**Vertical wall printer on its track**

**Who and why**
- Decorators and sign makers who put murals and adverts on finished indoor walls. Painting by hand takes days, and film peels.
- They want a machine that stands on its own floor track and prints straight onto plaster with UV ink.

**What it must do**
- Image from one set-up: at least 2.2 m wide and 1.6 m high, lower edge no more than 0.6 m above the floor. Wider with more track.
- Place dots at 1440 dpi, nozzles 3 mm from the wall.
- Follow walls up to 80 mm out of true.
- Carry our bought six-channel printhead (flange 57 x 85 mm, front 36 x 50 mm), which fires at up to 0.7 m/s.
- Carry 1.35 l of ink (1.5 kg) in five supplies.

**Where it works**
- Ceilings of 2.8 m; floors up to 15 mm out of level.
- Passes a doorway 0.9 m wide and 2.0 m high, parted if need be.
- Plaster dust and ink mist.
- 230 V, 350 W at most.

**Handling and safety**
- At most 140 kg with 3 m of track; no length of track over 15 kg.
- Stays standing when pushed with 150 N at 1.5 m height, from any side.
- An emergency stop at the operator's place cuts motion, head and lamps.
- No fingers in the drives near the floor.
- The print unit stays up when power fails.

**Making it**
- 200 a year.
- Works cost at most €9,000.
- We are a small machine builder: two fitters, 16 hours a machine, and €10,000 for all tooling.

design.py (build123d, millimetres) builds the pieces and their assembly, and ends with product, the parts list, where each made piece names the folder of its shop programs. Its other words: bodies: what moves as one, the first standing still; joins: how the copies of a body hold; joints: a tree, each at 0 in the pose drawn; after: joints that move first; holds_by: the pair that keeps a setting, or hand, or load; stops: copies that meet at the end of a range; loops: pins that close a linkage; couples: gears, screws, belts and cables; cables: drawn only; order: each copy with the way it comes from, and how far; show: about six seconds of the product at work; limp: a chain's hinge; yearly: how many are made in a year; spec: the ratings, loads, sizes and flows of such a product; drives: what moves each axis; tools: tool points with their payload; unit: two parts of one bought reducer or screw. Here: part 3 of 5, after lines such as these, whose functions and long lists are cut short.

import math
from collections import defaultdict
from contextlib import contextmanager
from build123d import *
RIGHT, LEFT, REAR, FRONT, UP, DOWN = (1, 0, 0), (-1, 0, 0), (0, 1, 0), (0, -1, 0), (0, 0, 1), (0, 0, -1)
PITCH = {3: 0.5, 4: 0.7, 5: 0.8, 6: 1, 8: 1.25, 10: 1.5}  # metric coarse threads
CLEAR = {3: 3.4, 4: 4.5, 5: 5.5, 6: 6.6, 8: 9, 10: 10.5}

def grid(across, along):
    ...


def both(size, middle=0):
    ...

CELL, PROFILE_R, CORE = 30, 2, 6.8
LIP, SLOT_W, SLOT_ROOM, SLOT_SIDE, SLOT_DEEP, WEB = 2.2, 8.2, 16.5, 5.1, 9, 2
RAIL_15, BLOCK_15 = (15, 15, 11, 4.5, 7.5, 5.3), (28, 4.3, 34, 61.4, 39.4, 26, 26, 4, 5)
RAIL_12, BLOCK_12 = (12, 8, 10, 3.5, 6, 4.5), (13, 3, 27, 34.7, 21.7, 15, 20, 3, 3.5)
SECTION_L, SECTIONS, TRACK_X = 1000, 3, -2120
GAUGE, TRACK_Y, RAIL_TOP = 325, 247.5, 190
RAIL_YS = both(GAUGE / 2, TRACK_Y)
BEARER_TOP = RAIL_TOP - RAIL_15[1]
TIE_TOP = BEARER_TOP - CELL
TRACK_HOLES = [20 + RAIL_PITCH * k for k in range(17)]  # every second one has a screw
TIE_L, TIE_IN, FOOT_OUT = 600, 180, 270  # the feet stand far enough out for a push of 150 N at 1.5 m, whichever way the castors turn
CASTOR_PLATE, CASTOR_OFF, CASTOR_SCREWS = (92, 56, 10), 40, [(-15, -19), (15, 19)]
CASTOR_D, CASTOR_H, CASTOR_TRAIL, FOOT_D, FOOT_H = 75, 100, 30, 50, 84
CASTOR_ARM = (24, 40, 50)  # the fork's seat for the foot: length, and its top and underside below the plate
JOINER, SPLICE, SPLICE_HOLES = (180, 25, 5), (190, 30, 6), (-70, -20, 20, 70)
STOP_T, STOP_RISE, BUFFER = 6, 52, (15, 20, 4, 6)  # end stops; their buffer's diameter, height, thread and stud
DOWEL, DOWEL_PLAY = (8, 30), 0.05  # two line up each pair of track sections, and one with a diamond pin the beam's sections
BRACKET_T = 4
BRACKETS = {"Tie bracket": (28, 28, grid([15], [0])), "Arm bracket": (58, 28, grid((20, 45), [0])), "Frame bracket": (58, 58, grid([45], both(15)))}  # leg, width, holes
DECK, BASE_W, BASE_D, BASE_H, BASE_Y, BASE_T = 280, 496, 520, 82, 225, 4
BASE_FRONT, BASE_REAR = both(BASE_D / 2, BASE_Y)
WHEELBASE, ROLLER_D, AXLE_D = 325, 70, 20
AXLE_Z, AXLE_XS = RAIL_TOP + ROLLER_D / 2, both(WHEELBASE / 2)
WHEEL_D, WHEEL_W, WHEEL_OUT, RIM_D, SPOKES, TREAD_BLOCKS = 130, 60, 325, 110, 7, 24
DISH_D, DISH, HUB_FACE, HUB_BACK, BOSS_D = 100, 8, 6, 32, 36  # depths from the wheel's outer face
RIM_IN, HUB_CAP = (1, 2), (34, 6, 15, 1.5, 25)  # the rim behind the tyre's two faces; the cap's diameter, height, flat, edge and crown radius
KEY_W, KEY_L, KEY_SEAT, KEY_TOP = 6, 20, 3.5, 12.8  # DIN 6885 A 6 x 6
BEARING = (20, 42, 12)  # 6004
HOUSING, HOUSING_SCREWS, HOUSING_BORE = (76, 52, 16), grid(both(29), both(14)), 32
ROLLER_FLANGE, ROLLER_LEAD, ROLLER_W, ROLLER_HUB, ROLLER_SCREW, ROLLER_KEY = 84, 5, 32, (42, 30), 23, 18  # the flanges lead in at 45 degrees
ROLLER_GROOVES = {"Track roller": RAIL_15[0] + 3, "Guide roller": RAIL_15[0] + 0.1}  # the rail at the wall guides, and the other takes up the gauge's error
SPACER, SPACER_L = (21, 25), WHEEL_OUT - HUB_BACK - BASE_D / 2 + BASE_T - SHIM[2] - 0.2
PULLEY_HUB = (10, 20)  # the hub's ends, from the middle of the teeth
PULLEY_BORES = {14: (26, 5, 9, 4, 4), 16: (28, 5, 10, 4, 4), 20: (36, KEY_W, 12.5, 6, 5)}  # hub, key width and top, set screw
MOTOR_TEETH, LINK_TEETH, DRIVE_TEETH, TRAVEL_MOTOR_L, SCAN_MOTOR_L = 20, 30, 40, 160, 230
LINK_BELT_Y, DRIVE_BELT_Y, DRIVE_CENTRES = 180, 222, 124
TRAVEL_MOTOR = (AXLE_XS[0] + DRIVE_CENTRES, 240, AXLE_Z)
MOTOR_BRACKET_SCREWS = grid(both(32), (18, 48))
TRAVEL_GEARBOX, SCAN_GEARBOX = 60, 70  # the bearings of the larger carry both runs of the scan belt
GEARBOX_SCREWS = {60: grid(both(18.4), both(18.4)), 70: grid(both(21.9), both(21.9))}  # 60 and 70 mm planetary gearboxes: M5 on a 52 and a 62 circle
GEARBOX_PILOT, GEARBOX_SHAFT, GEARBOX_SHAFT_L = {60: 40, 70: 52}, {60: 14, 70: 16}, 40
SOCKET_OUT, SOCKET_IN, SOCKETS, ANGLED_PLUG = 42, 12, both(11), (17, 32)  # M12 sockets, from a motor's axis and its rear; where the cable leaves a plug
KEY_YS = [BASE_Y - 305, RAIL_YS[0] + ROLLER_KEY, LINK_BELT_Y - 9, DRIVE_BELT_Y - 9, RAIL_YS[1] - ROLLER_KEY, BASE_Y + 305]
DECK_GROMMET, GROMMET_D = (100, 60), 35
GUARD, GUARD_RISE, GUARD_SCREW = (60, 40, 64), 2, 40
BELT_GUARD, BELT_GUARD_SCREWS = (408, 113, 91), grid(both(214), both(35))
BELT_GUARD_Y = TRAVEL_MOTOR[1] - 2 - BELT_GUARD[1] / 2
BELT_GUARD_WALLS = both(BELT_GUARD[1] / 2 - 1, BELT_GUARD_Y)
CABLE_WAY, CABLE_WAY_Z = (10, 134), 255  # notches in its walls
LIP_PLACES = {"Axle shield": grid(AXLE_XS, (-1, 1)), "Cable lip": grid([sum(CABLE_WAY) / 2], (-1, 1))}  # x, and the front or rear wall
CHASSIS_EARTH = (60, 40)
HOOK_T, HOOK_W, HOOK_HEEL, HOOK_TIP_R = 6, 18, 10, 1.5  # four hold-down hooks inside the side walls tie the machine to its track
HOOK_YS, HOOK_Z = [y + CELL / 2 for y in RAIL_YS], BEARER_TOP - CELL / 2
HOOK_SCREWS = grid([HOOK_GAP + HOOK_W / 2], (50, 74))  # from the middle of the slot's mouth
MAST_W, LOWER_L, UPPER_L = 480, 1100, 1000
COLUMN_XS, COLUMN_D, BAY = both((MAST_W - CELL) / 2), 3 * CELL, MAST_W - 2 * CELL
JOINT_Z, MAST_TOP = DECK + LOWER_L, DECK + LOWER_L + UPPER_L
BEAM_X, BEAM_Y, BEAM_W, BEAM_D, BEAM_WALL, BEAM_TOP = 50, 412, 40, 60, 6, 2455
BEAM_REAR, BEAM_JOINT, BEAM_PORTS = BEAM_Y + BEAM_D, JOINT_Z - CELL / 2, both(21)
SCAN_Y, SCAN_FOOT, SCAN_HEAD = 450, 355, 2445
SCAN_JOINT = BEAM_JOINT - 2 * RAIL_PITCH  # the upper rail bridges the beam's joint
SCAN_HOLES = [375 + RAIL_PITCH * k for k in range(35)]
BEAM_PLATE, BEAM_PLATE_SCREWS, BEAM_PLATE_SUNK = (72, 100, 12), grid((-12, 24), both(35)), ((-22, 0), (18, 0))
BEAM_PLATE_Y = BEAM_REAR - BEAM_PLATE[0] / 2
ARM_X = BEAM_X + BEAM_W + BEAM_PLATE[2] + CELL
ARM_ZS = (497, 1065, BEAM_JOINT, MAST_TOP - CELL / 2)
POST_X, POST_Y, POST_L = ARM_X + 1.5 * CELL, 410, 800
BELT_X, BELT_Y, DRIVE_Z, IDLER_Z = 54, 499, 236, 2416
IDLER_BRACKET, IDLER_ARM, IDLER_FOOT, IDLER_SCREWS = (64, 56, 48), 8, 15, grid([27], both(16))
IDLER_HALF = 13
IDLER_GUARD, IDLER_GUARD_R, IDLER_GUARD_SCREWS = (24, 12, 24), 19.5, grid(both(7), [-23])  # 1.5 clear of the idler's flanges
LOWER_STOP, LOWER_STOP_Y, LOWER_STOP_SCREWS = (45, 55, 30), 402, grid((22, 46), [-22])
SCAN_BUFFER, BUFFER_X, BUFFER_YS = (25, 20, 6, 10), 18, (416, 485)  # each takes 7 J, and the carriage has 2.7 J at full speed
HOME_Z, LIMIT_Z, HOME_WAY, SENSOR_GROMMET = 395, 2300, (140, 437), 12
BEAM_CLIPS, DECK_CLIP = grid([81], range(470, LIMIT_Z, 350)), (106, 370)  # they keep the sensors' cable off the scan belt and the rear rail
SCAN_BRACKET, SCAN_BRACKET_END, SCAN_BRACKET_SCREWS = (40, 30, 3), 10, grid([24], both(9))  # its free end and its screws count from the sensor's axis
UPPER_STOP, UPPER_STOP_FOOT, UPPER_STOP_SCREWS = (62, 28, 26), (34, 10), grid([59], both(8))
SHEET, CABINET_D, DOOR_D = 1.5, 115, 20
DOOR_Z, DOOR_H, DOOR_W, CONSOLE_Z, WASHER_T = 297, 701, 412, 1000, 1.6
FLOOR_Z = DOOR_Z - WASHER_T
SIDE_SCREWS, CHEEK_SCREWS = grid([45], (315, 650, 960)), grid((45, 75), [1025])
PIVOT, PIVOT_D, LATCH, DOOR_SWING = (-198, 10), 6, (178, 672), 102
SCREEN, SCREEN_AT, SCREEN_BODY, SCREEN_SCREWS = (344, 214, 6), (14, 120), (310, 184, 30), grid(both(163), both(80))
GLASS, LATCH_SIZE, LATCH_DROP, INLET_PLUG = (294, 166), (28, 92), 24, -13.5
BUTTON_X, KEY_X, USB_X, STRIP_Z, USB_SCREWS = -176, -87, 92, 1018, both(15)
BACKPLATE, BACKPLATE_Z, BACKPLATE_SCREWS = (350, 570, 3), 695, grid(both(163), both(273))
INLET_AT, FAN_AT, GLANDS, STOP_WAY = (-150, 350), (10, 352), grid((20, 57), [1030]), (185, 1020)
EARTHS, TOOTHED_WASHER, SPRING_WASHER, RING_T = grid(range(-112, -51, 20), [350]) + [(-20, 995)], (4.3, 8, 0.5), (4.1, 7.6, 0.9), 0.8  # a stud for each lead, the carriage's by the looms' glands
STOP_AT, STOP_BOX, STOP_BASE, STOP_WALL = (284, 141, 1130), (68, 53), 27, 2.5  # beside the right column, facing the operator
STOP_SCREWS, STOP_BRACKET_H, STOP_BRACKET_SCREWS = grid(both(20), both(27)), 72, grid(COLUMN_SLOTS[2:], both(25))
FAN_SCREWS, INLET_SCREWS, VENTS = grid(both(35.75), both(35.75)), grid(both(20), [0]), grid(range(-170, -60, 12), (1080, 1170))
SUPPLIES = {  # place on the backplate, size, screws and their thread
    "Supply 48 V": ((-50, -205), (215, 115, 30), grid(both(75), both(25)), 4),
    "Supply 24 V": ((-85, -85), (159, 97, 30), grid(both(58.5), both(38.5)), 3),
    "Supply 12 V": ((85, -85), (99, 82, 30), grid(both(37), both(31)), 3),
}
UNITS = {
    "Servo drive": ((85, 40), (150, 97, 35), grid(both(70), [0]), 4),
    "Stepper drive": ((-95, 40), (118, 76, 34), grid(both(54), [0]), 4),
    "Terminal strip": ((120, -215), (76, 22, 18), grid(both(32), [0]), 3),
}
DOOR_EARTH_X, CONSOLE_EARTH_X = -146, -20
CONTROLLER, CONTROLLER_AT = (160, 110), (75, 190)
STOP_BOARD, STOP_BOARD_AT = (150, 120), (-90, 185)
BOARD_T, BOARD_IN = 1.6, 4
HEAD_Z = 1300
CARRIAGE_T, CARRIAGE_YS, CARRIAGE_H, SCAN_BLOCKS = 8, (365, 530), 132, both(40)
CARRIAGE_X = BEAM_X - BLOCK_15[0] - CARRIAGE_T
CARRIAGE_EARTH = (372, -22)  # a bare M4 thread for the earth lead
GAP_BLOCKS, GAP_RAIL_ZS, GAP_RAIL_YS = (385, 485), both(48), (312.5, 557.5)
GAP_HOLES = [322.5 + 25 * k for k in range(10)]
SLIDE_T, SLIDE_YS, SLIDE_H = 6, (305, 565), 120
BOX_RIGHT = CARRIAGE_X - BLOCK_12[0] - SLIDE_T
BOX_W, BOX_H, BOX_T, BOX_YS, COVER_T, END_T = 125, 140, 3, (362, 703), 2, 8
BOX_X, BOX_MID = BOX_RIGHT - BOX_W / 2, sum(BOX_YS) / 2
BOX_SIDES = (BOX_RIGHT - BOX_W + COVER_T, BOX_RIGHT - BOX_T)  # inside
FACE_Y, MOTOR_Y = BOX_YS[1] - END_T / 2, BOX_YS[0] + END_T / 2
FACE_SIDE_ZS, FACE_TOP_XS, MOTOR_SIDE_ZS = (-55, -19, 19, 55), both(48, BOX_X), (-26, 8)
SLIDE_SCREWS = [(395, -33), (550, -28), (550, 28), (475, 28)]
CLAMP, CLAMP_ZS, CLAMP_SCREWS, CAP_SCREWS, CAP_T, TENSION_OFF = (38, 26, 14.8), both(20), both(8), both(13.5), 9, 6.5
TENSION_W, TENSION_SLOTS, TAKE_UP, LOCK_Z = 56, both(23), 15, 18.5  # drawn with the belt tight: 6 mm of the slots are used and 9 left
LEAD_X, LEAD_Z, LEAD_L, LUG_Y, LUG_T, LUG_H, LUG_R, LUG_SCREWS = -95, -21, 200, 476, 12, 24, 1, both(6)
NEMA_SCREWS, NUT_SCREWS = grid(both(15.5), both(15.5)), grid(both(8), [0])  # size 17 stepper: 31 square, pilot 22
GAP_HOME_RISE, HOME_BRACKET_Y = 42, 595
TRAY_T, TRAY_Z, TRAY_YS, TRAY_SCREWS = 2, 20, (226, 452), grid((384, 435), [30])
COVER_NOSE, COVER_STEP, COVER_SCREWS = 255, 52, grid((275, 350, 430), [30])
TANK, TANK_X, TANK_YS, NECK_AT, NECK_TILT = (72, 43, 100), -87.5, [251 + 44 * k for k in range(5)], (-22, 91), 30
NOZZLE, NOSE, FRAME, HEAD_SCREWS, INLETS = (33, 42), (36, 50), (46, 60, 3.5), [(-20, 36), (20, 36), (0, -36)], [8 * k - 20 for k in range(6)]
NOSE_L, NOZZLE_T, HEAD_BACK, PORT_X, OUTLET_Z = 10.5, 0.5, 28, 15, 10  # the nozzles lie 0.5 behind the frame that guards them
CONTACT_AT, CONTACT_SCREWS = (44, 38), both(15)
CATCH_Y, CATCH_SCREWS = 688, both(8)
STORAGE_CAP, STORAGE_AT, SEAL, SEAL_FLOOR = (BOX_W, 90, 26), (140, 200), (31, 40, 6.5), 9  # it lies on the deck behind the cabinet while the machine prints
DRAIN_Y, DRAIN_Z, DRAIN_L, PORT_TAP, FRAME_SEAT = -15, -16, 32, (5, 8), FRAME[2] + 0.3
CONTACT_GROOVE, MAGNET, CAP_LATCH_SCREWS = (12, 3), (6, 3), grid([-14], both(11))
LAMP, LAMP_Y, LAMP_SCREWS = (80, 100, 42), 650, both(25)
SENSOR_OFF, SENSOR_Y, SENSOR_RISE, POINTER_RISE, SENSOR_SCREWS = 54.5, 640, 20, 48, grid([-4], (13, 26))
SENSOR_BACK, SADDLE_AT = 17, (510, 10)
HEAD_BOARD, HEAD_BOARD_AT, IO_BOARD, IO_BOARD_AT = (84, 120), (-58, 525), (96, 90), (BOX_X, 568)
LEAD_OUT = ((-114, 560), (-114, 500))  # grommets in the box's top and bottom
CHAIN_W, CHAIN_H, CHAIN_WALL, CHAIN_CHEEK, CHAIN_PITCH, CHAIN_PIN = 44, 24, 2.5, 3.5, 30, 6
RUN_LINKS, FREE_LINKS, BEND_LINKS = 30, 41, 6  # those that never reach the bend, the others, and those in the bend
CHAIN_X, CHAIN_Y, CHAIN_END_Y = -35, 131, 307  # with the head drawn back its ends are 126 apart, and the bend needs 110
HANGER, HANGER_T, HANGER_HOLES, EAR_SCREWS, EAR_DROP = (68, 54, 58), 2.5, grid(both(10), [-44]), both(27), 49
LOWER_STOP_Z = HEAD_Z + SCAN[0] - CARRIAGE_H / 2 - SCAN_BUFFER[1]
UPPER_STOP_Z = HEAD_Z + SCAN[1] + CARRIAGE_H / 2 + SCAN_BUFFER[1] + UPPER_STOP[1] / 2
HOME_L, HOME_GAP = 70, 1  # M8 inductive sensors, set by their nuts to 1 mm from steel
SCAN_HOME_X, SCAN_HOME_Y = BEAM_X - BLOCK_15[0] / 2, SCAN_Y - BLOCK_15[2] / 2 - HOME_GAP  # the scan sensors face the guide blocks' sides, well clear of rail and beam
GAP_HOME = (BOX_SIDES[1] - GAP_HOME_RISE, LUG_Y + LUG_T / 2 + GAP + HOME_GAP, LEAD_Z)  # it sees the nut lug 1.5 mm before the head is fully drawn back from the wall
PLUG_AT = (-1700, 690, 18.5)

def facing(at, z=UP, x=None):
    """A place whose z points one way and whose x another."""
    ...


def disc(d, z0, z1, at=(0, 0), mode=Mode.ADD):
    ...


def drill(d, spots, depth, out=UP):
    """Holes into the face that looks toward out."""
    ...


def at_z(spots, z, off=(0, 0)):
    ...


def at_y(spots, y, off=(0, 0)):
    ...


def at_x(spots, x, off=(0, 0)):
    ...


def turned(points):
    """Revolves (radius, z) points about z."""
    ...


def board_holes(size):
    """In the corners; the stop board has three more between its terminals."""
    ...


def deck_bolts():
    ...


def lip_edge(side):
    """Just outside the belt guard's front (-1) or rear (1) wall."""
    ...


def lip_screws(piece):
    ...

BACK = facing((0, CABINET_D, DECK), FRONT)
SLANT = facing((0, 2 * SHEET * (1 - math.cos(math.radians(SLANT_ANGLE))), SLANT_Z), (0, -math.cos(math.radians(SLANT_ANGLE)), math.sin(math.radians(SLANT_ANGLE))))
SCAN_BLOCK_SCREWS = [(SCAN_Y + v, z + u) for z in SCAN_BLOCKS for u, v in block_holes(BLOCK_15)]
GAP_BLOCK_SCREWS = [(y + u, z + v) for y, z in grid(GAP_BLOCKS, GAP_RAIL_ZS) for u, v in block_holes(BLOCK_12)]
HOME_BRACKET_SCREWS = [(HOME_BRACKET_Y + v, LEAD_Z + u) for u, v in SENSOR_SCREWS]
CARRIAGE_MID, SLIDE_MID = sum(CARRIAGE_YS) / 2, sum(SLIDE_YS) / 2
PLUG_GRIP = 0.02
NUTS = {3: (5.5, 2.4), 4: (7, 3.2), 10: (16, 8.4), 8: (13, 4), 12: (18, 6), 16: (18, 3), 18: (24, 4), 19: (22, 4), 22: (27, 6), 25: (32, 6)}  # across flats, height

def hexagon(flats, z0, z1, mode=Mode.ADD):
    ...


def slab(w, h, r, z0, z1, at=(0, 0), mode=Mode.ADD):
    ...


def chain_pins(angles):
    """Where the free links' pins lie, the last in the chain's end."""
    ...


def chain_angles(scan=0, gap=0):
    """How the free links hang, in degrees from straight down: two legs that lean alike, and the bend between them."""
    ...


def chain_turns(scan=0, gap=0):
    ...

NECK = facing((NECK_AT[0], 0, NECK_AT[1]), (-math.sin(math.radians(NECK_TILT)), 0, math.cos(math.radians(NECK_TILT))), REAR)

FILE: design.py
def make_cap_latch():
    """x = 0 is the storage cap's face, and the bail reaches behind the catch's hook."""
    reach, x = BOX_YS[1] - CATCH_Y - 5.8, CAP_LATCH_SCREWS[0][0]
    with BuildPart() as latch:
        slab(16, 30, 3, 0, 1, (x, 0))
        slab(23, 9, 2, 1, 6, (x + 0.5, 0))
        with BuildSketch(Plane.XY.offset(2)):
            with Locations(((reach + x) / 2, 0)):
                RectangleRounded(reach - x + 2, 14, 2.5)
                RectangleRounded(reach - x - 2, 10, 0.5, mode=Mode.SUBTRACT)
        extrude(amount=2)
        drill(CLEAR[3], at_z(CAP_LATCH_SCREWS, 1), 1)
    return latch.part


def make_cap_seal():
    """The nozzle plate presses its lip down by 0.5."""
    w, h, high = SEAL
    with BuildPart() as seal:
        slab(w - 0.1, h - 0.1, 3, 0, high)
        slab(w - 3, h - 3, 1.5, 1.5, high, mode=Mode.SUBTRACT)
        drill(3, [(0, DRAIN_Y, 1.5)], 1.5)
    return seal.part


def make_magnet():
    with BuildPart() as magnet:
        disc(MAGNET[0], 0, MAGNET[1])
    return magnet.part


def make_luer_port():  # ISO 80369-7, its cone drawn straight
    with BuildPart() as port:
        turned([(0, -6), (2.5, -6), (2.5, 0), (3.3, 0), (3.3, 12), (0, 12)])
        hexagon(8, 0, 4)
        drill(4 - 2 * PLUG_GRIP, [(0, 0, 12)], 7)
        drill(2, [(0, 0, 12)], 18)
    return port.part


def make_syringe():
    with BuildPart() as syringe:
        turned([(1, 5), (2, 5), (2, 14), (8, 17), (8, 92), (4, 92), (4, 104), (8, 104), (8, 105.5), (0, 105.5), (0, 90), (7, 90), (7, 18), (1, 15)])
        slab(30, 17, 6, 90.5, 92)
    return syringe.part


# ---------------------------------------------------------------- where each copy goes, in the order of assembly

# Screws in the axles, rollers, pulleys, idler and latch, and all on the carriage and print unit, go in with medium thread locker.
PLACES, BODIES, JOINS, SCREW_KINDS, STEPS = defaultdict(list), defaultdict(list), [], {}, [[]]


def step(copies, way, travel, **more):
    STEPS[-1].append({"put": list(copies), "from": [round(v, 4) for v in way], "travel": travel, **more})
    return copies


def route(copies, *moves):
    """The last step takes several straight moves."""
    STEPS[-1][-1] = {"put": list(copies), "path": [list(move) for move in moves]}


@contextmanager
def aside(name, way, travel):
    """What is put inside is built on the bench, and then goes in as one."""
    STEPS.append([])
    yield
    steps = STEPS.pop()
    STEPS[-1].append({"group": name, "steps": steps})
    step(["@" + name], way, travel)


def join(copies, other, how="press"):
    JOINS.extend([copy, other, how] for copy in copies)

class Body:
    """What moves as one."""

    def __init__(self, name, height=0):
        self.name, self.origin = name, Pos(0, 0, height)

    def new(self, piece, at):
        PLACES[piece].append(self.origin * at)
        BODIES[self.name].append(f"{piece}-{len(PLACES[piece])}")
        return BODIES[self.name][-1]

    def one(self, piece, at, way=UP, travel=50):
        return step([self.new(piece, at)], way, travel)[0]

    def many(self, piece, spots, out, travel=30, x=None, way=None):
        return step([self.new(piece, facing(p, out, x)) for p in spots], way or out, travel)

    def screws(self, head, d, length, spots, out, then=()):
        """Then: further moves on the way out of a narrow place."""
        name = f"{head} screw M{d}x{length}"
        SCREW_KINDS[name] = {"Cap": "ISO4762", "Button": "ISO7380", "Set": "ISO4026"}[head] + f" M{d}x{length}"
        placed = self.many(name, spots, tuple(out), length + 2)
        if then:
            route(placed, Vector(out) * (length + 2), *then)

    def hammer_nuts(self, spots, out, along):
        """Each drops into the slot under a spot on the profile's face, and is turned a quarter."""
        for p in spots:
            at = facing(Vector(p) - Vector(out) * LIP, tuple(out), tuple(along))
            step([self.new("Hammer nut", at)], out, 10, turn={"at": list((self.origin * at).position), "axis": list(out), "angle": -90})

    def corner(self, piece, at, a, b, slot_a, slot_b, way=None):
        """A bracket in the corner at a point, with its legs along a and b."""
        at, a, b, leg = Vector(at), Vector(a), Vector(b), BRACKETS[piece][0] / 2
        on_a, on_b = ([at + side * u + a.cross(b) * v for u, v in BRACKETS[piece][2]] for side in (a, b))
        self.hammer_nuts(on_a, b, slot_a)
        self.hammer_nuts(on_b, a, slot_b)
        way = Vector(way or a + b).normalized()
        self.one(piece, facing(at, tuple(b), tuple(a)), way, 2 * leg)
        for spots, out in ((on_a, b), (on_b, a)):
            self.screws("Button", 6, 12, [p + out * BRACKET_T for p in spots], out, [out * leg / 2, way * 2 * leg] if BRACKETS[piece][1] > CELL else ())

    def strap(self, piece, t, at, out, along):
        self.one(piece, facing(at, out, along), out, 10)
        self.screws("Button", 6, 12, [Vector(at) + Vector(along) * u + Vector(out) * t for u in SPLICE_HOLES], out)

    def slot_bars(self, faces, along, travel):
        step([self.new("Slot bar", facing(Vector(at) - Vector(out) * LIP, out, along)) for at, out in faces], along, travel)


track, frame, door, latch = Body("track"), Body("frame"), Body("door"), Body("latch")
axles, travel_rotor, scan_rotor, idler = (Body("left axle"), Body("right axle")), Body("travel rotor"), Body("scan rotor"), Body("idler")
carriage, unit, lead_screw = Body("carriage", HEAD_Z), Body("print unit", HEAD_Z), Body("lead screw", HEAD_Z)
links, LINK_ANGLES, LINK_TURNS = [Body(f"chain link {k + 1}") for k in range(FREE_LINKS)], chain_angles(), chain_turns()
LINK_PINS = chain_pins(LINK_ANGLES)


def opposite(way):
    return tuple(-v for v in way)


def build_section(x0, last):
    """Each rail is pressed against its rib as it is screwed down, and the ties' brackets are tightened in a jig that sets the gauge."""
    plate_z = TIE_TOP - CELL - CASTOR_PLATE[2]
    ties = (x0 + TIE_IN, x0 + SECTION_L - TIE_IN)
    bearers = track.many("Bearer", [(x0, y, BEARER_TOP - CELL / 2) for y in RAIL_YS], RIGHT, way=UP)
    for y, bearer in [] if last else zip(RAIL_YS, bearers):
        join(track.many("Dowel", [(x0 + SECTION_L - DOWEL[1] / 2, y, BEARER_TOP - CELL / 2)], RIGHT, 20), bearer)
    track.many("Track rail", [(x0, y, BEARER_TOP) for y in RAIL_YS], UP)
    track.screws("Cap", 4, 16, at_z(grid(TRACK_HOLES[::2], RAIL_YS), RAIL_TOP - RAIL_15[5], (x0, 0)), UP)
    for x in ties:
        tie = track.one("Tie", facing((x, TRACK_Y + TIE_L / 2, TIE_TOP - CELL / 2), FRONT), DOWN, 20)
        for out in (FRONT, REAR):
            join(track.many("End cap", [(x, TRACK_Y + out[1] * TIE_L / 2, TIE_TOP - CELL / 2)], out, 15), tie)
        for y, side in grid(RAIL_YS, (LEFT, RIGHT)):
            track.corner("Tie bracket", (x + side[0] * CELL, y, TIE_TOP), side, DOWN, RIGHT, REAR)
    spots = grid(ties, both(FOOT_OUT, TRACK_Y))
    track.hammer_nuts([p for at in spots for p in at_z(CASTOR_SCREWS, TIE_TOP - CELL, at)], DOWN, REAR)
    track.many("Castor plate", at_z(spots, plate_z), UP, way=DOWN)
    track.screws("Cap", 6, 16, [p for at in spots for p in at_z(CASTOR_SCREWS, plate_z, at)], DOWN)
    for x, y in spots:
        axle = (x + CASTOR_OFF + CASTOR_TRAIL, y, plate_z - CASTOR_H + CASTOR_D / 2)
        step([track.new("Castor fork", Pos(x + CASTOR_OFF, y, plate_z)), track.new("Castor wheel", facing(axle, REAR))], DOWN, 15)
        with aside(f"foot {len(PLACES['Levelling foot']) + 1}", DOWN, 35):
            track.one("Levelling foot", Pos(x, y, 0))
            track.many("Nut M10", [(x, y, plate_z - CASTOR_ARM[2])], DOWN, 45, way=UP)


def build_track():
    for k in range(SECTIONS):
        x, z = TRACK_X + k * SECTION_L, BEARER_TOP - CELL / 2
        faces = [((x, RAIL_YS[0] - CELL / 2, z), FRONT), ((x, RAIL_YS[1], TIE_TOP), DOWN)] if k else []
        if faces:
            track.slot_bars(faces, RIGHT, 100)
        with aside(f"track section {k + 1}", RIGHT, 100):
            build_section(x, k == SECTIONS - 1)
        for at, out in faces:
            track.strap("Joining bar", JOINER[2], at, out, RIGHT)
    for x, out, across in ((TRACK_X, LEFT, FRONT), (TRACK_X + SECTIONS * SECTION_L, RIGHT, REAR)):
        track.one("End stop", facing((x, RAIL_YS[0], z), out, across), out)
        track.screws("Cap", 8, 35, [(x + out[0] * STOP_T, RAIL_YS[0], z)], out)
        track.many("Buffer", [(x, RAIL_YS[0], z + STOP_RISE)], opposite(out), 10)


def fit_pulley(body, piece, bore, at, out, travel):
    _, _, top, d, length = PULLEY_BORES[bore]
    body.one(piece, facing(at, out, UP), out, travel)
    body.screws("Set", d, length, [Vector(at) + Vector(out) * sum(PULLEY_HUB) / 2 + Vector(0, 0, top + length)], UP)


def build_axle(body, x, driven):
    key_z, walls = AXLE_Z + AXLE_D / 2 - KEY_SEAT, ((BASE_FRONT + BASE_T, FRONT), (BASE_REAR - BASE_T, REAR))
    with aside(body.name, DOWN, 90):
        axle = body.one("Axle", facing((x, BASE_Y, AXLE_Z), REAR, UP))
        body.many("Key", at_z(grid([x], KEY_YS[1:-1] if driven else KEY_YS[1:3] + KEY_YS[4:5]), key_z), UP, 10, REAR)
        if driven:
            fit_pulley(body, "Drive pulley", AXLE_D, (x, DRIVE_BELT_Y, AXLE_Z), FRONT, 350)
        fit_pulley(body, "Link pulley", AXLE_D, (x, LINK_BELT_Y, AXLE_Z), FRONT, 300)
        for roller, y, (wall, out) in zip(ROLLER_GROOVES, RAIL_YS, walls):
            body.one(roller, facing((x, y, AXLE_Z), opposite(out), UP), out, 220)
            body.screws("Set", 6, 8, [(x, y - out[1] * ROLLER_SCREW, key_z + KEY_W + 8)], UP)
            housing = frame.one("Bearing housing", facing((x, wall, AXLE_Z), out), out, 90)
            at = facing((x, wall - out[1] * BEARING[2], AXLE_Z), out)
            inner, outer = step([body.new("Bearing inner ring", at), frame.new("Bearing outer ring", at)], out, 85)
            join([inner], axle)
            join([outer], housing)
    for (wall, out), key_y in zip(walls, (KEY_YS[0], KEY_YS[-1])):
        face = Vector(x, BASE_Y + out[1] * WHEEL_OUT, AXLE_Z)
        frame.screws("Button", 5, 16, at_y(HOUSING_SCREWS, wall + out[1] * BASE_T, (x, AXLE_Z)), out)
        body.many("Wheel spacer", [(x, wall + out[1] * 0.1, AXLE_Z)], out, 70)
        body.many("Shim ring", [(x, wall + out[1] * (0.1 + SPACER_L), AXLE_Z)], out, 35)
        body.many("Key", [(x, key_y, key_z)], UP, 10, REAR)
        with aside(f"wheel {len(PLACES['Tyre']) + 1}", out, 65):
            hub = body.one("Wheel hub", facing(face, out, UP))
            join([body.one("Tyre", facing(face, out, UP), out, 65)], hub, "glue")
        body.many("Hub cap", [face - Vector(out) * HUB_FACE], out, 10)
        body.screws("Button", 8, 20, [face + Vector(out) * (HUB_CAP[1] - HUB_FACE)], out)  # it only keeps the wheel on; the key turns it


def build_drives():
    x, y, z = TRAVEL_MOTOR
    with aside("travel drive", DOWN, 90):
        bracket = frame.one("Motor bracket", facing(TRAVEL_MOTOR, FRONT))
        join(frame.many("Clinch nut M6", at_z(MOTOR_BRACKET_SCREWS, DECK - 2 * BASE_T, (x, y)), DOWN, 5), bracket)
        motor, _ = step([frame.new("Travel motor", facing(TRAVEL_MOTOR, FRONT, RIGHT)), travel_rotor.new("Travel motor shaft", facing(TRAVEL_MOTOR, FRONT, UP))], REAR, 50)
        for plug, v in zip(("Encoder plug", "Motor plug"), SOCKETS):  # they look away from the scan motor
            join(frame.many(plug, [(x - SOCKET_OUT, y + TRAVEL_MOTOR_L - SOCKET_IN, z + v)], LEFT, 10, FRONT), motor)
        frame.screws("Button", 5, 12, at_y(GEARBOX_SCREWS[TRAVEL_GEARBOX], y - BASE_T, (x, z)), FRONT)
        fit_pulley(travel_rotor, "Motor pulley", GEARBOX_SHAFT[TRAVEL_GEARBOX], (x, DRIVE_BELT_Y, z), FRONT, 40)
    frame.screws("Button", 6, 12, at_z(MOTOR_BRACKET_SCREWS, DECK, (x, y)), UP)
    at = (BELT_X, BASE_REAR - BASE_T, DRIVE_Z)
    route(step([frame.new("Scan motor", facing(at, REAR, LEFT)), scan_rotor.new("Scan motor shaft", facing(at, REAR, UP))], FRONT, 45), (0, -45, 0), (0, 0, -90))
    frame.screws("Button", 5, 12, at_y(GEARBOX_SCREWS[SCAN_GEARBOX], BASE_REAR, (BELT_X, DRIVE_Z)), REAR)
    fit_pulley(scan_rotor, "Scan pulley", GEARBOX_SHAFT[SCAN_GEARBOX], (BELT_X, BELT_Y, DRIVE_Z), REAR, 40)
    for piece, places in LIP_PLACES.items():  # before the axles, which lie under the shields
        for lip_x, side in places:
            frame.one(piece, facing((lip_x, lip_edge(side), DECK - BASE_T), UP, (side, 0, 0)), DOWN, 20)
        frame.screws("Button", 4, 6, at_z(lip_screws(piece), DECK - BASE_T - TRAY_T), DOWN)
    for body, axle_x in zip(axles, AXLE_XS):
        build_axle(body, axle_x, body is axles[0])
    belt("Link belt", facing((AXLE_XS[0], LINK_BELT_Y, AXLE_Z), FRONT))
    belt("Drive belt", facing((AXLE_XS[0], DRIVE_BELT_Y, AXLE_Z), FRONT))
    with aside("belt guard", DOWN, 100):
        guard = frame.one("Belt guard", Pos(0, BELT_GUARD_Y, DECK - BASE_T - BELT_GUARD[2]))
        join(frame.many("Edge strip", at_z(grid([sum(CABLE_WAY) / 2], BELT_GUARD_WALLS), CABLE_WAY_Z), UP, 25), guard, "glue")
    frame.screws("Button", 4, 6, at_z(BELT_GUARD_SCREWS, DECK - BASE_T - TRAY_T, (0, BELT_GUARD_Y)), DOWN)


def belt(piece, at):
    STEPS[-1].append({"put": [frame.new(piece, at)], "in_place": "wound"})


def fit_arm(piece, y, z, way):
    """A stand-off with its plate, screwed to the beam's right face."""
    left = ARM_X - CELL
    with aside(f"arm {len(PLACES['Beam plate']) + 1}", way, 80):
        frame.one(piece, facing((ARM_X, y, z), REAR))
        frame.hammer_nuts(at_x(BEAM_PLATE_SUNK, left, (BEAM_PLATE_Y, z)), LEFT, REAR)
        frame.one("Beam plate", facing((BEAM_X + BEAM_W, BEAM_PLATE_Y, z), LEFT), LEFT, 10)
        frame.screws("Cap", 6, 12, at_x(BEAM_PLATE_SUNK, BEAM_X + BEAM_W + 6.5, (BEAM_PLATE_Y, z)), LEFT)
    frame.screws("Cap", 5, 20, at_x(BEAM_PLATE_SCREWS, left, (BEAM_PLATE_Y, z)), RIGHT)


def column_screws(spots):
    for out in (RIGHT, LEFT):
        yield [(-out[0] * BAY / 2, y, z) for y, z in spots], out


def panel_part(body, pieces, at, out, d, t, travel=45):
    """A fitting that goes through a sheet, with its nut behind."""
    step([body.new(piece, facing(at, out)) for piece in pieces], out, travel)
    body.many(pieces[0] + " nut", [Vector(at) - Vector(out) * t], opposite(out), d)


def earth_terminal(body, at, out, x, t):
    """A toothed washer bites into the metal, and a spring washer locks the nut or screw. Gives the seat of that."""
    for piece, high in (("Toothed washer", TOOTHED_WASHER[2]), ("Ring terminal", RING_T), ("Spring washer", SPRING_WASHER[2])):
        body.many(piece, [Vector(at) + Vector(out) * t], out, 15, x)
        t += high
    return Vector(at) + Vector(out) * t


def earth(body, sheet, at, out, x, t=SHEET):
    """One lead on a clinched stud."""
    join(body.many("Earth stud", [at], out, 15, way=opposite(out)), sheet)
    body.many("Nut M4", [earth_terminal(body, at, out, x, t)], out, 15, x)


def scan_sensor(z):
    x, face = SCAN_HOME_X, BEAM_Y - SCAN_BRACKET[2]
    with aside(f"scan sensor {len(PLACES['Scan sensor bracket']) + 1}", FRONT, 30):
        frame.one("Scan sensor bracket", facing((x, BEAM_Y, z), FRONT))
        frame.many("Home sensor", [(x, SCAN_HOME_Y, z)], REAR, way=FRONT)
        frame.many("Thin nut M8", [(x, face, z)], FRONT, HOME_L)
        frame.many("Thin nut M8", [(x, BEAM_Y, z)], REAR)
    frame.screws("Button", 4, 10, at_y(SCAN_BRACKET_SCREWS, face, (x, z)), FRONT)


def build_stop_station():
    x, y, z = STOP_AT
    spots, face = at_x(STOP_BRACKET_SCREWS, MAST_W / 2, (0, z)), (x, y - STOP_BOX[1], z)
    frame.hammer_nuts(spots, RIGHT, UP)
    frame.one("Stop bracket", facing(STOP_AT, FRONT), RIGHT, 10)
    frame.screws("Button", 6, 12, [Vector(p) + (BASE_T, 0, 0) for p in spots], RIGHT)
    frame.one("Stop box", facing(STOP_AT, FRONT), FRONT, 20)
    frame.screws("Button", 4, 6, at_y(STOP_SCREWS, y - STOP_WALL, (x, z)), FRONT)
    panel_part(frame, ["Small gland"], (x, y - STOP_BASE / 2, z - STOP_BOX[0] / 2), DOWN, 12, STOP_WALL)
    with aside("stop button", FRONT, 40):
        frame.one("Stop box lid", facing(STOP_AT, FRONT))
        panel_part(frame, ["Stop button", "Stop button head"], face, FRONT, 22, STOP_WALL)
        frame.many("Stop button contacts", [face], FRONT, way=REAR)


def build_lower_frame():
    chassis = frame.one("Chassis", Pos(0, BASE_Y, DECK - BASE_T))
    earth(frame, chassis, (*CHASSIS_EARTH, DECK), DOWN, RIGHT, BASE_T)
    frame.many("Deck grommet", at_z([DECK_GROMMET], DECK), UP, 15)
    frame.many("Sensor grommet", at_z([HOME_WAY], DECK), UP, 15)
    join(frame.many("Cable clip", at_z([DECK_CLIP], DECK - BASE_T), DOWN, 10, REAR), chassis, "glue")
    frame.many("Lower column", [(x, COLUMN_D / 2, DECK) for x in COLUMN_XS], UP, x=REAR)
    lower = frame.one("Lower beam", Pos(BEAM_X + BEAM_W / 2, BEAM_Y + BEAM_D / 2, DECK))
    for pin, y in zip(("Diamond pin", "Dowel"), BEAM_PORTS):  # the round one lies next to the rail; the other's lands stand across the line between them
        join(frame.many(pin, [(BEAM_X + BEAM_W / 2, BEAM_Y + BEAM_D / 2 + y, BEAM_JOINT - DOWEL[1] / 2)], UP, 20), lower)
    scan_sensor(HOME_Z)  # the lower guide block passes it 15 mm before the buffer is met
    frame.screws("Cap", 8, 20, at_z(deck_bolts()[:-4], DECK - BASE_T), DOWN)
    frame.screws("Button", 8, 20, at_z(deck_bolts()[-4:-2], DECK - BASE_T), DOWN)  # the scan gearbox lies under the beam's two
    for spots, out in column_screws(SIDE_SCREWS):
        frame.hammer_nuts(spots, out, UP)
    inside = CABINET_D - SHEET
    with aside("cabinet", REAR, 120):
        body = frame.one("Cabinet body", BACK)
        join(frame.many("Standoff M4x10", at_y(BACKPLATE_SCREWS, CABINET_D, (0, BACKPLATE_Z)), FRONT, 15, way=REAR), body)
        for at in at_y(EARTHS, CABINET_D):
            earth(frame, body, at, FRONT, UP)
        frame.many("Mains inlet", at_y([INLET_AT], CABINET_D), REAR, 30, LEFT)
        frame.screws("Button", 3, 8, at_y(INLET_SCREWS, CABINET_D + 3, INLET_AT), REAR)
        frame.many("Nut M3", at_y(INLET_SCREWS, inside, INLET_AT), FRONT, 10)
        step([frame.new(piece, facing(at_y([FAN_AT], inside)[0], FRONT)) for piece in ("Fan frame", "Fan rotor")], FRONT, 20)
        frame.screws("Button", 4, 35, at_y(FAN_SCREWS, CABINET_D, FAN_AT), REAR)
        frame.many("Lock nut", at_y(FAN_SCREWS, inside - 25, FAN_AT), FRONT, 12)
        panel_part(frame, ["Small gland"], at_y([STOP_WAY], CABINET_D)[0], REAR, 12, SHEET)
        for at in at_y(GLANDS, CABINET_D):
            panel_part(frame, ["Gland"], at, REAR, 25, SHEET)
        with aside("cabinet floor", DOWN, 60):
            frame.one("Cabinet floor", Pos(0, 0, FLOOR_Z - SHEET))
            frame.many("Floor grommet", at_z([DECK_GROMMET], FLOOR_Z), UP, 15)
    for spots, out in column_screws(SIDE_SCREWS):
        frame.screws("Button", 6, 10, [Vector(p) + Vector(out) * SHEET * (2 if p[2] == SIDE_SCREWS[0][1] else 1) for p in spots], out)
    for z in ARM_ZS[:2]:
        fit_arm("Lower arm", CABINET_D, z, RIGHT)
        frame.screws("Button", 8, 16, at_y(grid(both(CELL / 2, ARM_X), [z]), inside), FRONT)
    frame.one("Post", facing((POST_X, POST_Y, DECK), UP, REAR), RIGHT)
    frame.screws("Cap", 8, 20, at_z(deck_bolts()[-2:], DECK - BASE_T), DOWN)
    for z in ARM_ZS[:2]:
        frame.corner("Frame bracket", (ARM_X + CELL, POST_Y, z - CELL / 2), LEFT, DOWN, REAR, UP, FRONT)


def build_electrics():
    t, face = BACKPLATE[2], CABINET_D - 10 - BACKPLATE[2]
    spots = lambda holes, at, y: at_y(holes, y, (at[0], at[1] + BACKPLATE_Z))
    with aside("backplate", FRONT, 130):
        plate = frame.one("Backplate", facing((0, face, BACKPLATE_Z), FRONT))
        for piece, size, at in (("Print controller", CONTROLLER, CONTROLLER_AT), ("Stop board", STOP_BOARD, STOP_BOARD_AT)):
            join(frame.many("Standoff M3x8", spots(board_holes(size), at, face + t), FRONT, 12, way=REAR), plate)
            frame.many(piece, spots([(0, 0)], at, face + t - 8), FRONT)
            frame.screws("Button", 3, 6, spots(board_holes(size), at, face + t - 8 - BOARD_T), FRONT)
        for piece, (at, _, holes, d) in SUPPLIES.items():
            frame.many(piece, spots([(0, 0)], at, face), FRONT)
            frame.screws("Button", d, 6, spots(holes, at, face + t), REAR)
        for piece, (at, _, holes, d) in UNITS.items():
            if d > t:
                join(frame.many(f"Clinch nut M{d}", spots(holes, at, face + t), REAR, 5), plate)
            frame.many(piece, spots([(0, 0)], at, face), FRONT)
            frame.screws("Button", d, 2 * d, spots(holes, at, face - 3), FRONT)
    frame.screws("Button", 4, 10, spots(BACKPLATE_SCREWS, (0, 0), face), FRONT)


def build_console():
    """It slides down the columns' slots with its nuts loose, and over the door's upper pin."""
    normal = tuple(SLANT.z_axis.direction)
    with aside("console", UP, JOINT_Z - CONSOLE_Z + 20):
        earth(frame, frame.one("Console", SLANT), (CONSOLE_EARTH_X, PIVOT[1], CONSOLE_Z), UP, LEFT)
        for spots, out in column_screws(CHEEK_SCREWS):
            frame.screws("Button", 6, 10, [Vector(p) + Vector(out) * SHEET for p in spots], out)
            frame.many("Hammer nut", [Vector(p) - Vector(out) * LIP for p in spots], out, 10, UP, opposite(out))
        computer, glass = step([frame.new(piece, SLANT * Pos(*SCREEN_AT)) for piece in ("Panel computer", "Touchscreen")], normal, 40)
        join([glass], computer, "glue")
        frame.screws("Button", 3, 5, [(SLANT * Pos(*p)).position for p in at_z(SCREEN_SCREWS, -SHEET, SCREEN_AT)], opposite(normal))
        panel_part(frame, ["Power button", "Power button cap"], (BUTTON_X, 0, STRIP_Z), FRONT, 35, SHEET)
        panel_part(frame, ["Key switch"], (KEY_X, 0, STRIP_Z), FRONT, 30, SHEET)
        socket = frame.one("USB socket", facing((USB_X, 0, STRIP_Z), FRONT), FRONT)
        frame.screws("Button", 3, 8, at_y(grid(USB_SCREWS, [0]), -2, (USB_X, STRIP_Z)), FRONT)
        frame.many("Nut M3", at_y(grid(USB_SCREWS, [0]), SHEET, (USB_X, STRIP_Z)), REAR, 8)
        join(frame.many("Licence dongle", [(USB_X, 0, STRIP_Z)], FRONT), socket)


def build_door():
    frame.many("Nylon washer", at_z([PIVOT], FLOOR_Z), UP, 5)
    at, cam_y = (LATCH[0], 0, LATCH[1]), DOOR_D + SHEET + 0.1
    with aside("door", UP, JOINT_Z - DOOR_Z + 20):
        leaf = door.one("Door", facing((0, 0, DOOR_Z + DOOR_H / 2), FRONT))
        for z, out in ((DOOR_Z + SHEET, DOWN), (DOOR_Z + DOOR_H - SHEET, UP)):
            join(door.many("Pivot pin", at_z([PIVOT], z), out, 10, way=opposite(out)), leaf)
        earth(door, leaf, (DOOR_EARTH_X, PIVOT[1], DOOR_Z), UP, LEFT)
        step([door.new("Latch body", facing(at, FRONT)), latch.new("Latch handle", facing(at, FRONT))], FRONT, 35)
        door.many("Latch nut", [(LATCH[0], SHEET, LATCH[1])], REAR)
        latch.many("Latch cam", [(LATCH[0], cam_y, LATCH[1])], REAR, 10)
        latch.screws("Button", 4, 8, [(LATCH[0], cam_y + 3, LATCH[1])], REAR)


def build_upper_frame():
    levels = (JOINT_Z, MAST_TOP - SPLICE[0] / 2)
    faces = [[((x, y, z), out) for x in COLUMN_XS for y, out in ((0, FRONT), (COLUMN_D, REAR))] for z in levels]
    frame.slot_bars(faces[0], UP, 100)
    frame.many("Upper column", [(x, COLUMN_D / 2, JOINT_Z) for x in COLUMN_XS], UP, 100, REAR)
    frame.slot_bars(faces[1], UP, 200)
    for at, out in faces[0] + faces[1]:
        frame.strap("Splice plate", SPLICE[2], at, out, UP)
    upper = frame.one("Upper beam", Pos(BEAM_X + BEAM_W / 2, BEAM_Y + BEAM_D / 2, BEAM_JOINT))
    for x, z in BEAM_CLIPS:
        join(frame.many("Cable clip", [(x, BEAM_REAR, z)], REAR, 10, UP), upper if z > BEAM_JOINT else "Lower beam-1", "glue")
    scan_sensor(LIMIT_Z)  # the upper guide block reaches it 100 mm before the buffer is met
    for z in ARM_ZS[2:]:
        frame.one("Cross member", facing((-BAY / 2, COLUMN_D - CELL, z), RIGHT, REAR), FRONT, 100)
        for side in (RIGHT, LEFT):
            frame.corner("Frame bracket", (-side[0] * BAY / 2, COLUMN_D - CELL, z - CELL / 2), side, DOWN, RIGHT, UP, FRONT)
        fit_arm("Upper arm", COLUMN_D, z, UP)
        frame.corner("Arm bracket", (ARM_X - CELL, COLUMN_D, z), LEFT, REAR, RIGHT, REAR)
    for piece, z in (("Lower scan rail", SCAN_FOOT), ("Upper scan rail", SCAN_JOINT)):  # both lie against the beam's rib
        frame.one(piece, facing((BEAM_X, SCAN_Y, z), LEFT, UP), LEFT)
    frame.screws("Cap", 4, 16, at_x(grid([SCAN_Y], SCAN_HOLES), BEAM_X - RAIL_15[1] + RAIL_15[5]), LEFT)
    with aside("lower stop", LEFT, 60):
        frame.one("Lower stop", Pos(BEAM_X, LOWER_STOP_Y, LOWER_STOP_Z))
        frame.many("Scan buffer", [(BUFFER_X, BUFFER_YS[0], LOWER_STOP_Z)], UP, 15)
    frame.screws("Cap", 5, 55, at_x(LOWER_STOP_SCREWS, BEAM_X - LOWER_STOP[0], (LOWER_STOP_Y, LOWER_STOP_Z)), LEFT)


def build_head_box():
    top, (left, right), y0, y1 = BOX_H / 2, BOX_SIDES, *BOX_YS
    box = unit.one("Head box", facing((BOX_RIGHT, BOX_MID, 0), RIGHT))
    for out, piece, size, at, way_out in ((UP, "Head board", HEAD_BOARD, HEAD_BOARD_AT, LEAD_OUT[0]), (DOWN, "Carriage board", IO_BOARD, IO_BOARD_AT, LEAD_OUT[1])):
        s, inward = out[2], opposite(out)
        join(unit.many("Standoff M3x8", at_z(board_holes(size), s * top, at), inward, 12, way=out), box)
        unit.many("Box grommet", at_z([way_out], s * top), out, 10)
        lamp = facing((BOX_X, LAMP_Y, s * top), out, (s, 0, 0))
        step([unit.new("UV lamp", lamp), unit.new("UV lamp lenses", lamp * facing((0, LAMP[1] / 2 - 3, LAMP[2] / 2), REAR))], out, 20)
        unit.screws("Cap", 4, 8, at_z(grid([BOX_X], LAMP_SCREWS), s * (top - BOX_T), (0, LAMP_Y)), inward)
        route(unit.many(piece, at_z([at], s * (top - 8)), inward), Vector(inward) * 5, Vector(LEFT) * 130)
        unit.screws("Button", 3, 6, at_z(board_holes(size), s * (top - 8 - BOARD_T), at), inward, then=[Vector(inward) * 15, Vector(LEFT) * 130])
        x = BOX_X + s * SENSOR_OFF
        unit.one("Upper sensor bracket" if s > 0 else "Lower sensor bracket", facing((x, SENSOR_Y, s * top), out, (s, 0, 0)), out, 20)
        unit.screws("Button", 3, 5, [(x + s * u, SENSOR_Y + v, s * (top + COVER_T)) for u, v in SENSOR_SCREWS], out)
        at = Vector(x, SENSOR_Y, s * (top + SENSOR_RISE))
        unit.many("Wall sensor", [at - (0, SENSOR_BACK, 0)], REAR, 40, way=FRONT)
        unit.many("Wall sensor nut", [at + (0, COVER_T, 0)], REAR, 30)
        unit.many("Wall sensor nut", [at], FRONT, 70)
    join(unit.many("Cable saddle", at_x([SADDLE_AT], right), LEFT), box, "glue")  # it keeps the cables above the nut lug
    at = (BOX_X + SENSOR_OFF, SENSOR_Y, top + POINTER_RISE)
    step([unit.new(piece, facing(at, REAR)) for piece in ("Pointer", "Pointer lens")], REAR, 40)
    unit.many("Thin nut M12", [at], FRONT, 35)
    with aside("face", REAR, 110):
        unit.one("Face plate", facing((BOX_X, y1, 0), REAR))
        seat = facing((BOX_X, y1 - END_T, 0), REAR)
        head, _ = step([unit.new("Printhead", seat), unit.new("Nozzle plate", seat)], FRONT, 20)
        unit.screws("Cap", 3, 8, at_y(HEAD_SCREWS, y1 - END_T - 4, (BOX_X, 0)), FRONT)
        join(unit.many("Damper", at_y(grid(INLETS, [0]), y1 - END_T - HEAD_BACK, (BOX_X, 0)), REAR, 15, way=FRONT), head)
        contact = (BOX_X + CONTACT_AT[0], CONTACT_AT[1])
        unit.many("Cap contact", at_y([contact], y1), REAR, 20)
        unit.screws("Button", 3, 6, at_y(grid([0], CONTACT_SCREWS), y1 + 1, contact), REAR)
    unit.screws("Cap", 3, 8, at_x(grid([FACE_Y], FACE_SIDE_ZS), BOX_RIGHT), RIGHT)
    unit.one("Motor plate", facing((BOX_X, y0, 0), FRONT), FRONT, 70)
    unit.screws("Button", 3, 8, at_z(grid(FACE_TOP_XS, [FACE_Y]), top), UP)
    unit.screws("Button", 3, 8, at_z(grid(FACE_TOP_XS, [FACE_Y, MOTOR_Y]), -top), DOWN)

def build_tray():
    floor, hanger = TRAY_Z + TRAY_T, (CHAIN_X, CHAIN_END_Y - CHAIN_H / 2)
    with aside("tank tray", LEFT, 140):
        tray = unit.one("Tank tray", Pos(sum(BOX_SIDES) / 2, sum(TRAY_YS) / 2, TRAY_Z))
        join(unit.many("Clinch nut M6", at_z(HANGER_HOLES, floor, hanger), UP, 5), tray)
        for spots, x, out in ((COVER_SCREWS, BOX_SIDES[0], RIGHT), (TRAY_SCREWS, BOX_SIDES[1], LEFT)):
            join(unit.many("Clinch nut M3", at_x(spots, x + out[0] * TRAY_T), out, 5), tray)
        unit.many("Ink tank", at_z(grid([TANK_X], TANK_YS), floor), UP)
        unit.screws("Button", 4, 8, at_z(grid([TANK_X], TANK_YS), TRAY_Z), DOWN)
        step([unit.new("Tank cap", Pos(TANK_X, y, floor) * NECK) for y in TANK_YS], tuple(NECK.z_axis.direction), 15)
        unit.many("Vent filter", at_z(grid([TANK_X + PORT_X], TANK_YS[:-1]), floor + TANK[2]), UP, 10)
        unit.many("Stirrer", at_z([(TANK_X + PORT_X, TANK_YS[-1])], floor + TANK[2]), UP, 95)
        unit.one("Chain hanger", Pos(*hanger, TRAY_Z), DOWN, 10)
        unit.screws("Button", 6, 10, at_z(HANGER_HOLES, TRAY_Z - HANGER_T, hanger), DOWN)
        unit.one("Chain end", Pos(CHAIN_X, CHAIN_END_Y, TRAY_Z - EAR_DROP), DOWN)
        unit.screws("Button", 5, 10, at_y(grid(EAR_SCREWS, [TRAY_Z - EAR_DROP]), hanger[1] - HANGER_T, (CHAIN_X, 0)), FRONT)


def build_print_unit():
    slide_face, plate_face, left = BOX_RIGHT + SLIDE_T, CARRIAGE_X + CARRIAGE_T, BOX_RIGHT - BOX_W
    build_head_box()
    build_tray()
    with aside("slide", RIGHT, 20):
        unit.one("Slide plate", facing((BOX_RIGHT, SLIDE_MID, 0), RIGHT))
        unit.many("Gap rail", at_x(grid(GAP_RAIL_YS[:1], GAP_RAIL_ZS), slide_face), RIGHT, 10)
        unit.screws("Cap", 3, 8, at_x(grid(GAP_HOLES, GAP_RAIL_ZS), slide_face + RAIL_12[1] - RAIL_12[5]), RIGHT)
    unit.screws("Button", 4, 8, at_x(SLIDE_SCREWS, BOX_SIDES[1]), LEFT, [(-BOX_W, 0, 0)])
    with aside("gap home", LEFT, BOX_W):
        unit.one("Home bracket", facing((BOX_SIDES[1], HOME_BRACKET_Y, LEAD_Z), LEFT, UP))
        unit.many("Home sensor", [GAP_HOME], FRONT, 15)
        unit.many("Thin nut M8", [(GAP_HOME[0], HOME_BRACKET_Y, LEAD_Z)], FRONT, HOME_L)
        unit.many("Thin nut M8", [(GAP_HOME[0], HOME_BRACKET_Y + COVER_T, LEAD_Z)], REAR, 10)
    unit.screws("Button", 3, 5, at_x(HOME_BRACKET_SCREWS, BOX_SIDES[1] - COVER_T), LEFT, [(-BOX_W, 0, 0)])
    unit.screws("Button", 3, 14, at_x(grid([MOTOR_Y], MOTOR_SIDE_ZS), slide_face), RIGHT)
    unit.screws("Button", 3, 14, at_x(TRAY_SCREWS, slide_face), RIGHT)
    with aside("carriage", REAR, 220):
        carriage.one("Carriage plate", facing((plate_face, CARRIAGE_MID, 0), RIGHT))
        carriage.many("Gap block", at_x(grid(GAP_BLOCKS, GAP_RAIL_ZS), slide_face), RIGHT, 10, way=LEFT)
        carriage.screws("Cap", 3, 8, at_x(GAP_BLOCK_SCREWS, plate_face - 3), RIGHT)
        carriage.many("Scan block", at_x(grid([SCAN_Y], SCAN_BLOCKS), BEAM_X), LEFT, 10, UP, RIGHT)
        carriage.screws("Cap", 4, 12, at_x(SCAN_BLOCK_SCREWS, CARRIAGE_X), LEFT)
        carriage.screws("Button", 4, 10, [earth_terminal(carriage, (CARRIAGE_X, *CARRIAGE_EARTH), RIGHT, FRONT, CARRIAGE_T)], RIGHT)
        for piece, z in zip(("Belt clamp", "Tension clamp"), CLAMP_ZS):
            carriage.many(piece, [(plate_face + CLAMP[2], BELT_Y, z)], RIGHT, 10)
        carriage.screws("Cap", 4, 20, at_x(grid([BELT_Y], CLAMP_SCREWS), CARRIAGE_X, (0, CLAMP_ZS[0])), LEFT)
        at = (plate_face + CLAMP[2] / 2, BELT_Y + TENSION_OFF)
        carriage.screws("Cap", 4, 80, at_z([at], CLAMP_ZS[1] + CLAMP[1] / 2), UP)  # threaded to the head
        carriage.many("Lock nut", at_z([at], CLAMP_ZS[0] - CLAMP[1] / 2), DOWN, 20)
    lug = (LEAD_X, LUG_Y - LUG_T / 2, LEAD_Z)
    carriage.one("Nut lug", facing(lug, FRONT), LEFT, 150)
    carriage.screws("Cap", 4, 16, at_x(grid([LUG_Y], LUG_SCREWS), plate_face, (0, LEAD_Z)), RIGHT)
    motor = facing((LEAD_X, BOX_YS[0], LEAD_Z), REAR)
    step([unit.new("Gap motor", motor), lead_screw.new("Lead screw", motor), carriage.new("Lead nut", facing(lug, REAR))], FRONT, 210)
    unit.screws("Cap", 3, 12, at_y(NEMA_SCREWS, BOX_YS[0] + END_T, (LEAD_X, LEAD_Z)), REAR)
    carriage.screws("Cap", 3, 16, at_y(NUT_SCREWS, LUG_Y + LUG_T / 2, (LEAD_X, LEAD_Z)), REAR, [(0, 0, 15), (-60, 0, 0)])
    with aside("head cover", LEFT, 20):
        cover = unit.one("Head cover", facing((left, BOX_MID, 0), RIGHT))
        join(unit.many("Clinch nut M3", at_x(grid([CATCH_Y], CATCH_SCREWS), left + COVER_T), RIGHT, 5), cover)
    unit.screws("Cap", 3, 8, at_x(grid([FACE_Y], FACE_SIDE_ZS) + grid([MOTOR_Y], MOTOR_SIDE_ZS), left), LEFT)
    unit.screws("Button", 3, 6, at_x(COVER_SCREWS, left), LEFT)
    for x, out in ((left, LEFT), (BOX_RIGHT, RIGHT)):
        unit.many("Cap catch", [(x, CATCH_Y, 0)], out, 10)
        unit.screws("Button", 3, 5, at_x(grid([CATCH_Y], CATCH_SCREWS), x + out[0]), out)


def build_scan_drive():
    with aside("print unit", UP, BEAM_TOP - HEAD_Z + 150):
        build_print_unit()
    with aside("upper stop", REAR, 30):
        frame.one("Upper stop", facing((BUFFER_X, BEAM_REAR + UPPER_STOP[2], UPPER_STOP_Z), REAR, LEFT))
        frame.many("Scan buffer", [(BUFFER_X, BUFFER_YS[1], UPPER_STOP_Z - UPPER_STOP[1] / 2)], DOWN, 15)
    frame.screws("Cap", 5, 16, at_y(UPPER_STOP_SCREWS, BEAM_REAR + UPPER_STOP_FOOT[1], (0, UPPER_STOP_Z)), REAR)
    with aside("idler", REAR, 30):
        frame.one("Idler bracket", facing((BELT_X, BEAM_REAR, IDLER_Z), FRONT))
        at = facing((BELT_X, BELT_Y, IDLER_Z), REAR, UP)
        step([frame.new("Idler sleeve", at), idler.new("Idler", at)], UP, 55)
        frame.screws("Cap", 8, 35, [(BELT_X, BELT_Y - IDLER_HALF, IDLER_Z)], FRONT)
        frame.one("Idler guard", facing((BELT_X, BEAM_REAR + IDLER_BRACKET[2] - IDLER_ARM, IDLER_Z), FRONT), DOWN, 30)
        frame.screws("Cap", 4, 16, at_y(IDLER_GUARD_SCREWS, BEAM_REAR + IDLER_BRACKET[2], (BELT_X, IDLER_Z)), REAR)
    frame.screws("Cap", 5, 55, at_y(IDLER_SCREWS, BEAM_REAR + IDLER_BRACKET[2], (BELT_X, IDLER_Z)), REAR)
    belt("Scan belt", facing((BELT_X, BELT_Y, DRIVE_Z), REAR, UP))
    back = CARRIAGE_X + CARRIAGE_T + CLAMP[2]
    carriage.many("Clamp cap", at_x(grid([BELT_Y], CLAMP_ZS), back), LEFT, 8, way=RIGHT)
    carriage.screws("Button", 4, 16, at_x(grid(CAP_SCREWS, CLAMP_ZS), back + CAP_T, (BELT_Y, 0)), RIGHT)
    carriage.screws("Cap", 4, 25, at_x(grid(TENSION_SLOTS, [LOCK_Z]), back, (BELT_Y, 0)), RIGHT)  # locked when the belt has 500 N
    frame.one("Pulley guard", facing((BELT_X, BASE_REAR, DRIVE_Z), REAR, LEFT), REAR, 45)
    frame.screws("Button", 4, 6, at_y(grid(both(GUARD_SCREW, BELT_X), [DRIVE_Z]), BASE_REAR + SHEET), REAR)
    hanger, top = (CHAIN_X, CHAIN_Y - CHAIN_H / 2), MAST_TOP - CELL
    frame.hammer_nuts(at_z(HANGER_HOLES, top, hanger), DOWN, RIGHT)
    frame.one("Chain hanger", Pos(*hanger, top), DOWN, 10)
    frame.screws("Button", 6, 10, at_z(HANGER_HOLES, top - HANGER_T, hanger), DOWN)
    frame.one("Chain run", Pos(CHAIN_X, CHAIN_Y, top - EAR_DROP), REAR, 30)
    frame.screws("Button", 5, 10, at_y(grid(EAR_SCREWS, [top - EAR_DROP]), hanger[1] - HANGER_T, (CHAIN_X, 0)), FRONT)
    for link, pin, angle in zip(links, LINK_PINS, LINK_ANGLES):
        STEPS[-1].append({"put": [link.new("Chain link", Location(pin, (angle, 0, 0)))], "in_place": "threaded"})
    join(frame.many("Mains coupler", [(INLET_AT[0], CABINET_D + 3, INLET_AT[1] + INLET_PLUG)], REAR, 25, LEFT), "Mains inlet-1")


def build_storage_cap():
    """Lying on its back, its port toward the wall."""
    w, h, t = STORAGE_CAP
    seat = facing((*STORAGE_AT, DECK + t), UP, LEFT)
    on = lambda *p: (seat * Pos(*p)).position
    with aside("storage cap", UP, 40):
        cap = frame.one("Storage cap", seat)
        join([frame.one("Cap seal", seat * Pos(0, 0, -SEAL_FLOOR), UP, 15)], cap, "glue")
        join(frame.many("Cap magnet", [on(*CONTACT_AT, -CONTACT_GROOVE[1] - MAGNET[1])], UP, 10), cap, "glue")
        for s, out in ((1, LEFT), (-1, RIGHT)):
            frame.many("Cap latch", [on(s * w / 2, 0, 0)], out, 10, UP)
            frame.screws("Button", 3, 8, [on(s * (w / 2 + 1), y, z) for z, y in CAP_LATCH_SCREWS], out)
        port = frame.many("Luer port", [on(0, -h / 2, DRAIN_Z)], REAR, 10)[0]
        join(frame.many("Syringe", [on(0, -h / 2, DRAIN_Z)], REAR, 10), port)
    join([cap], "Chassis-1", "rests")


def fit_hooks():
    """Once the machine stands on its track, each goes up behind a bearer and forward into its slot. They come off to run it on its floor wheels."""
    for out, y in grid((LEFT, RIGHT), HOOK_YS):
        wall, middle = out[0] * BASE_W / 2, out[0] * (BASE_W / 2 - BASE_T - HOOK_T / 2)
        route(frame.many("Hold down hook", [(middle - HOOK_T / 2, y, HOOK_Z)], RIGHT, x=REAR), (0, 30, 0), (0, 0, -90))
        frame.many("Hook screw, thread lock", at_x(HOOK_SCREWS, wall, (y, HOOK_Z)), out, 12)


build_track()
with aside("machine", UP, 80):
    build_lower_frame()
    build_drives()
    build_electrics()
    build_door()
    build_console()
    build_upper_frame()
    build_stop_station()
    build_scan_drive()
    build_storage_cap()
fit_hooks()
track.one("Mains plug", facing(PLUG_AT, RIGHT))


# ---------------------------------------------------------------- pieces

def tapped(d, spots, depth, out=UP, pitch=None):
    return [{"male": False, "d": d, "pitch": pitch or PITCH[d], "from": list(p), "to": list(Vector(p) - Vector(out) * depth)} for p in spots]


def threaded(d, z0, z1, pitch=None):
    return [{"male": True, "d": d, "pitch": pitch or PITCH[d], "from": [0, 0, z0], "to": [0, 0, z1]}]


def bought(name, material, finish, grams=None, threads=None, **more):
    return {"bought": name, "material": material, "finish": finish, **({"grams": grams} if grams else {}), **({"threads": threads} if threads else {}), **more}


def own_nut(name, d, pitch, material, finish):
    return bought(name, material, finish, threads=tapped(d, [(0, 0, NUTS[d][1])], NUTS[d][1], pitch=pitch))
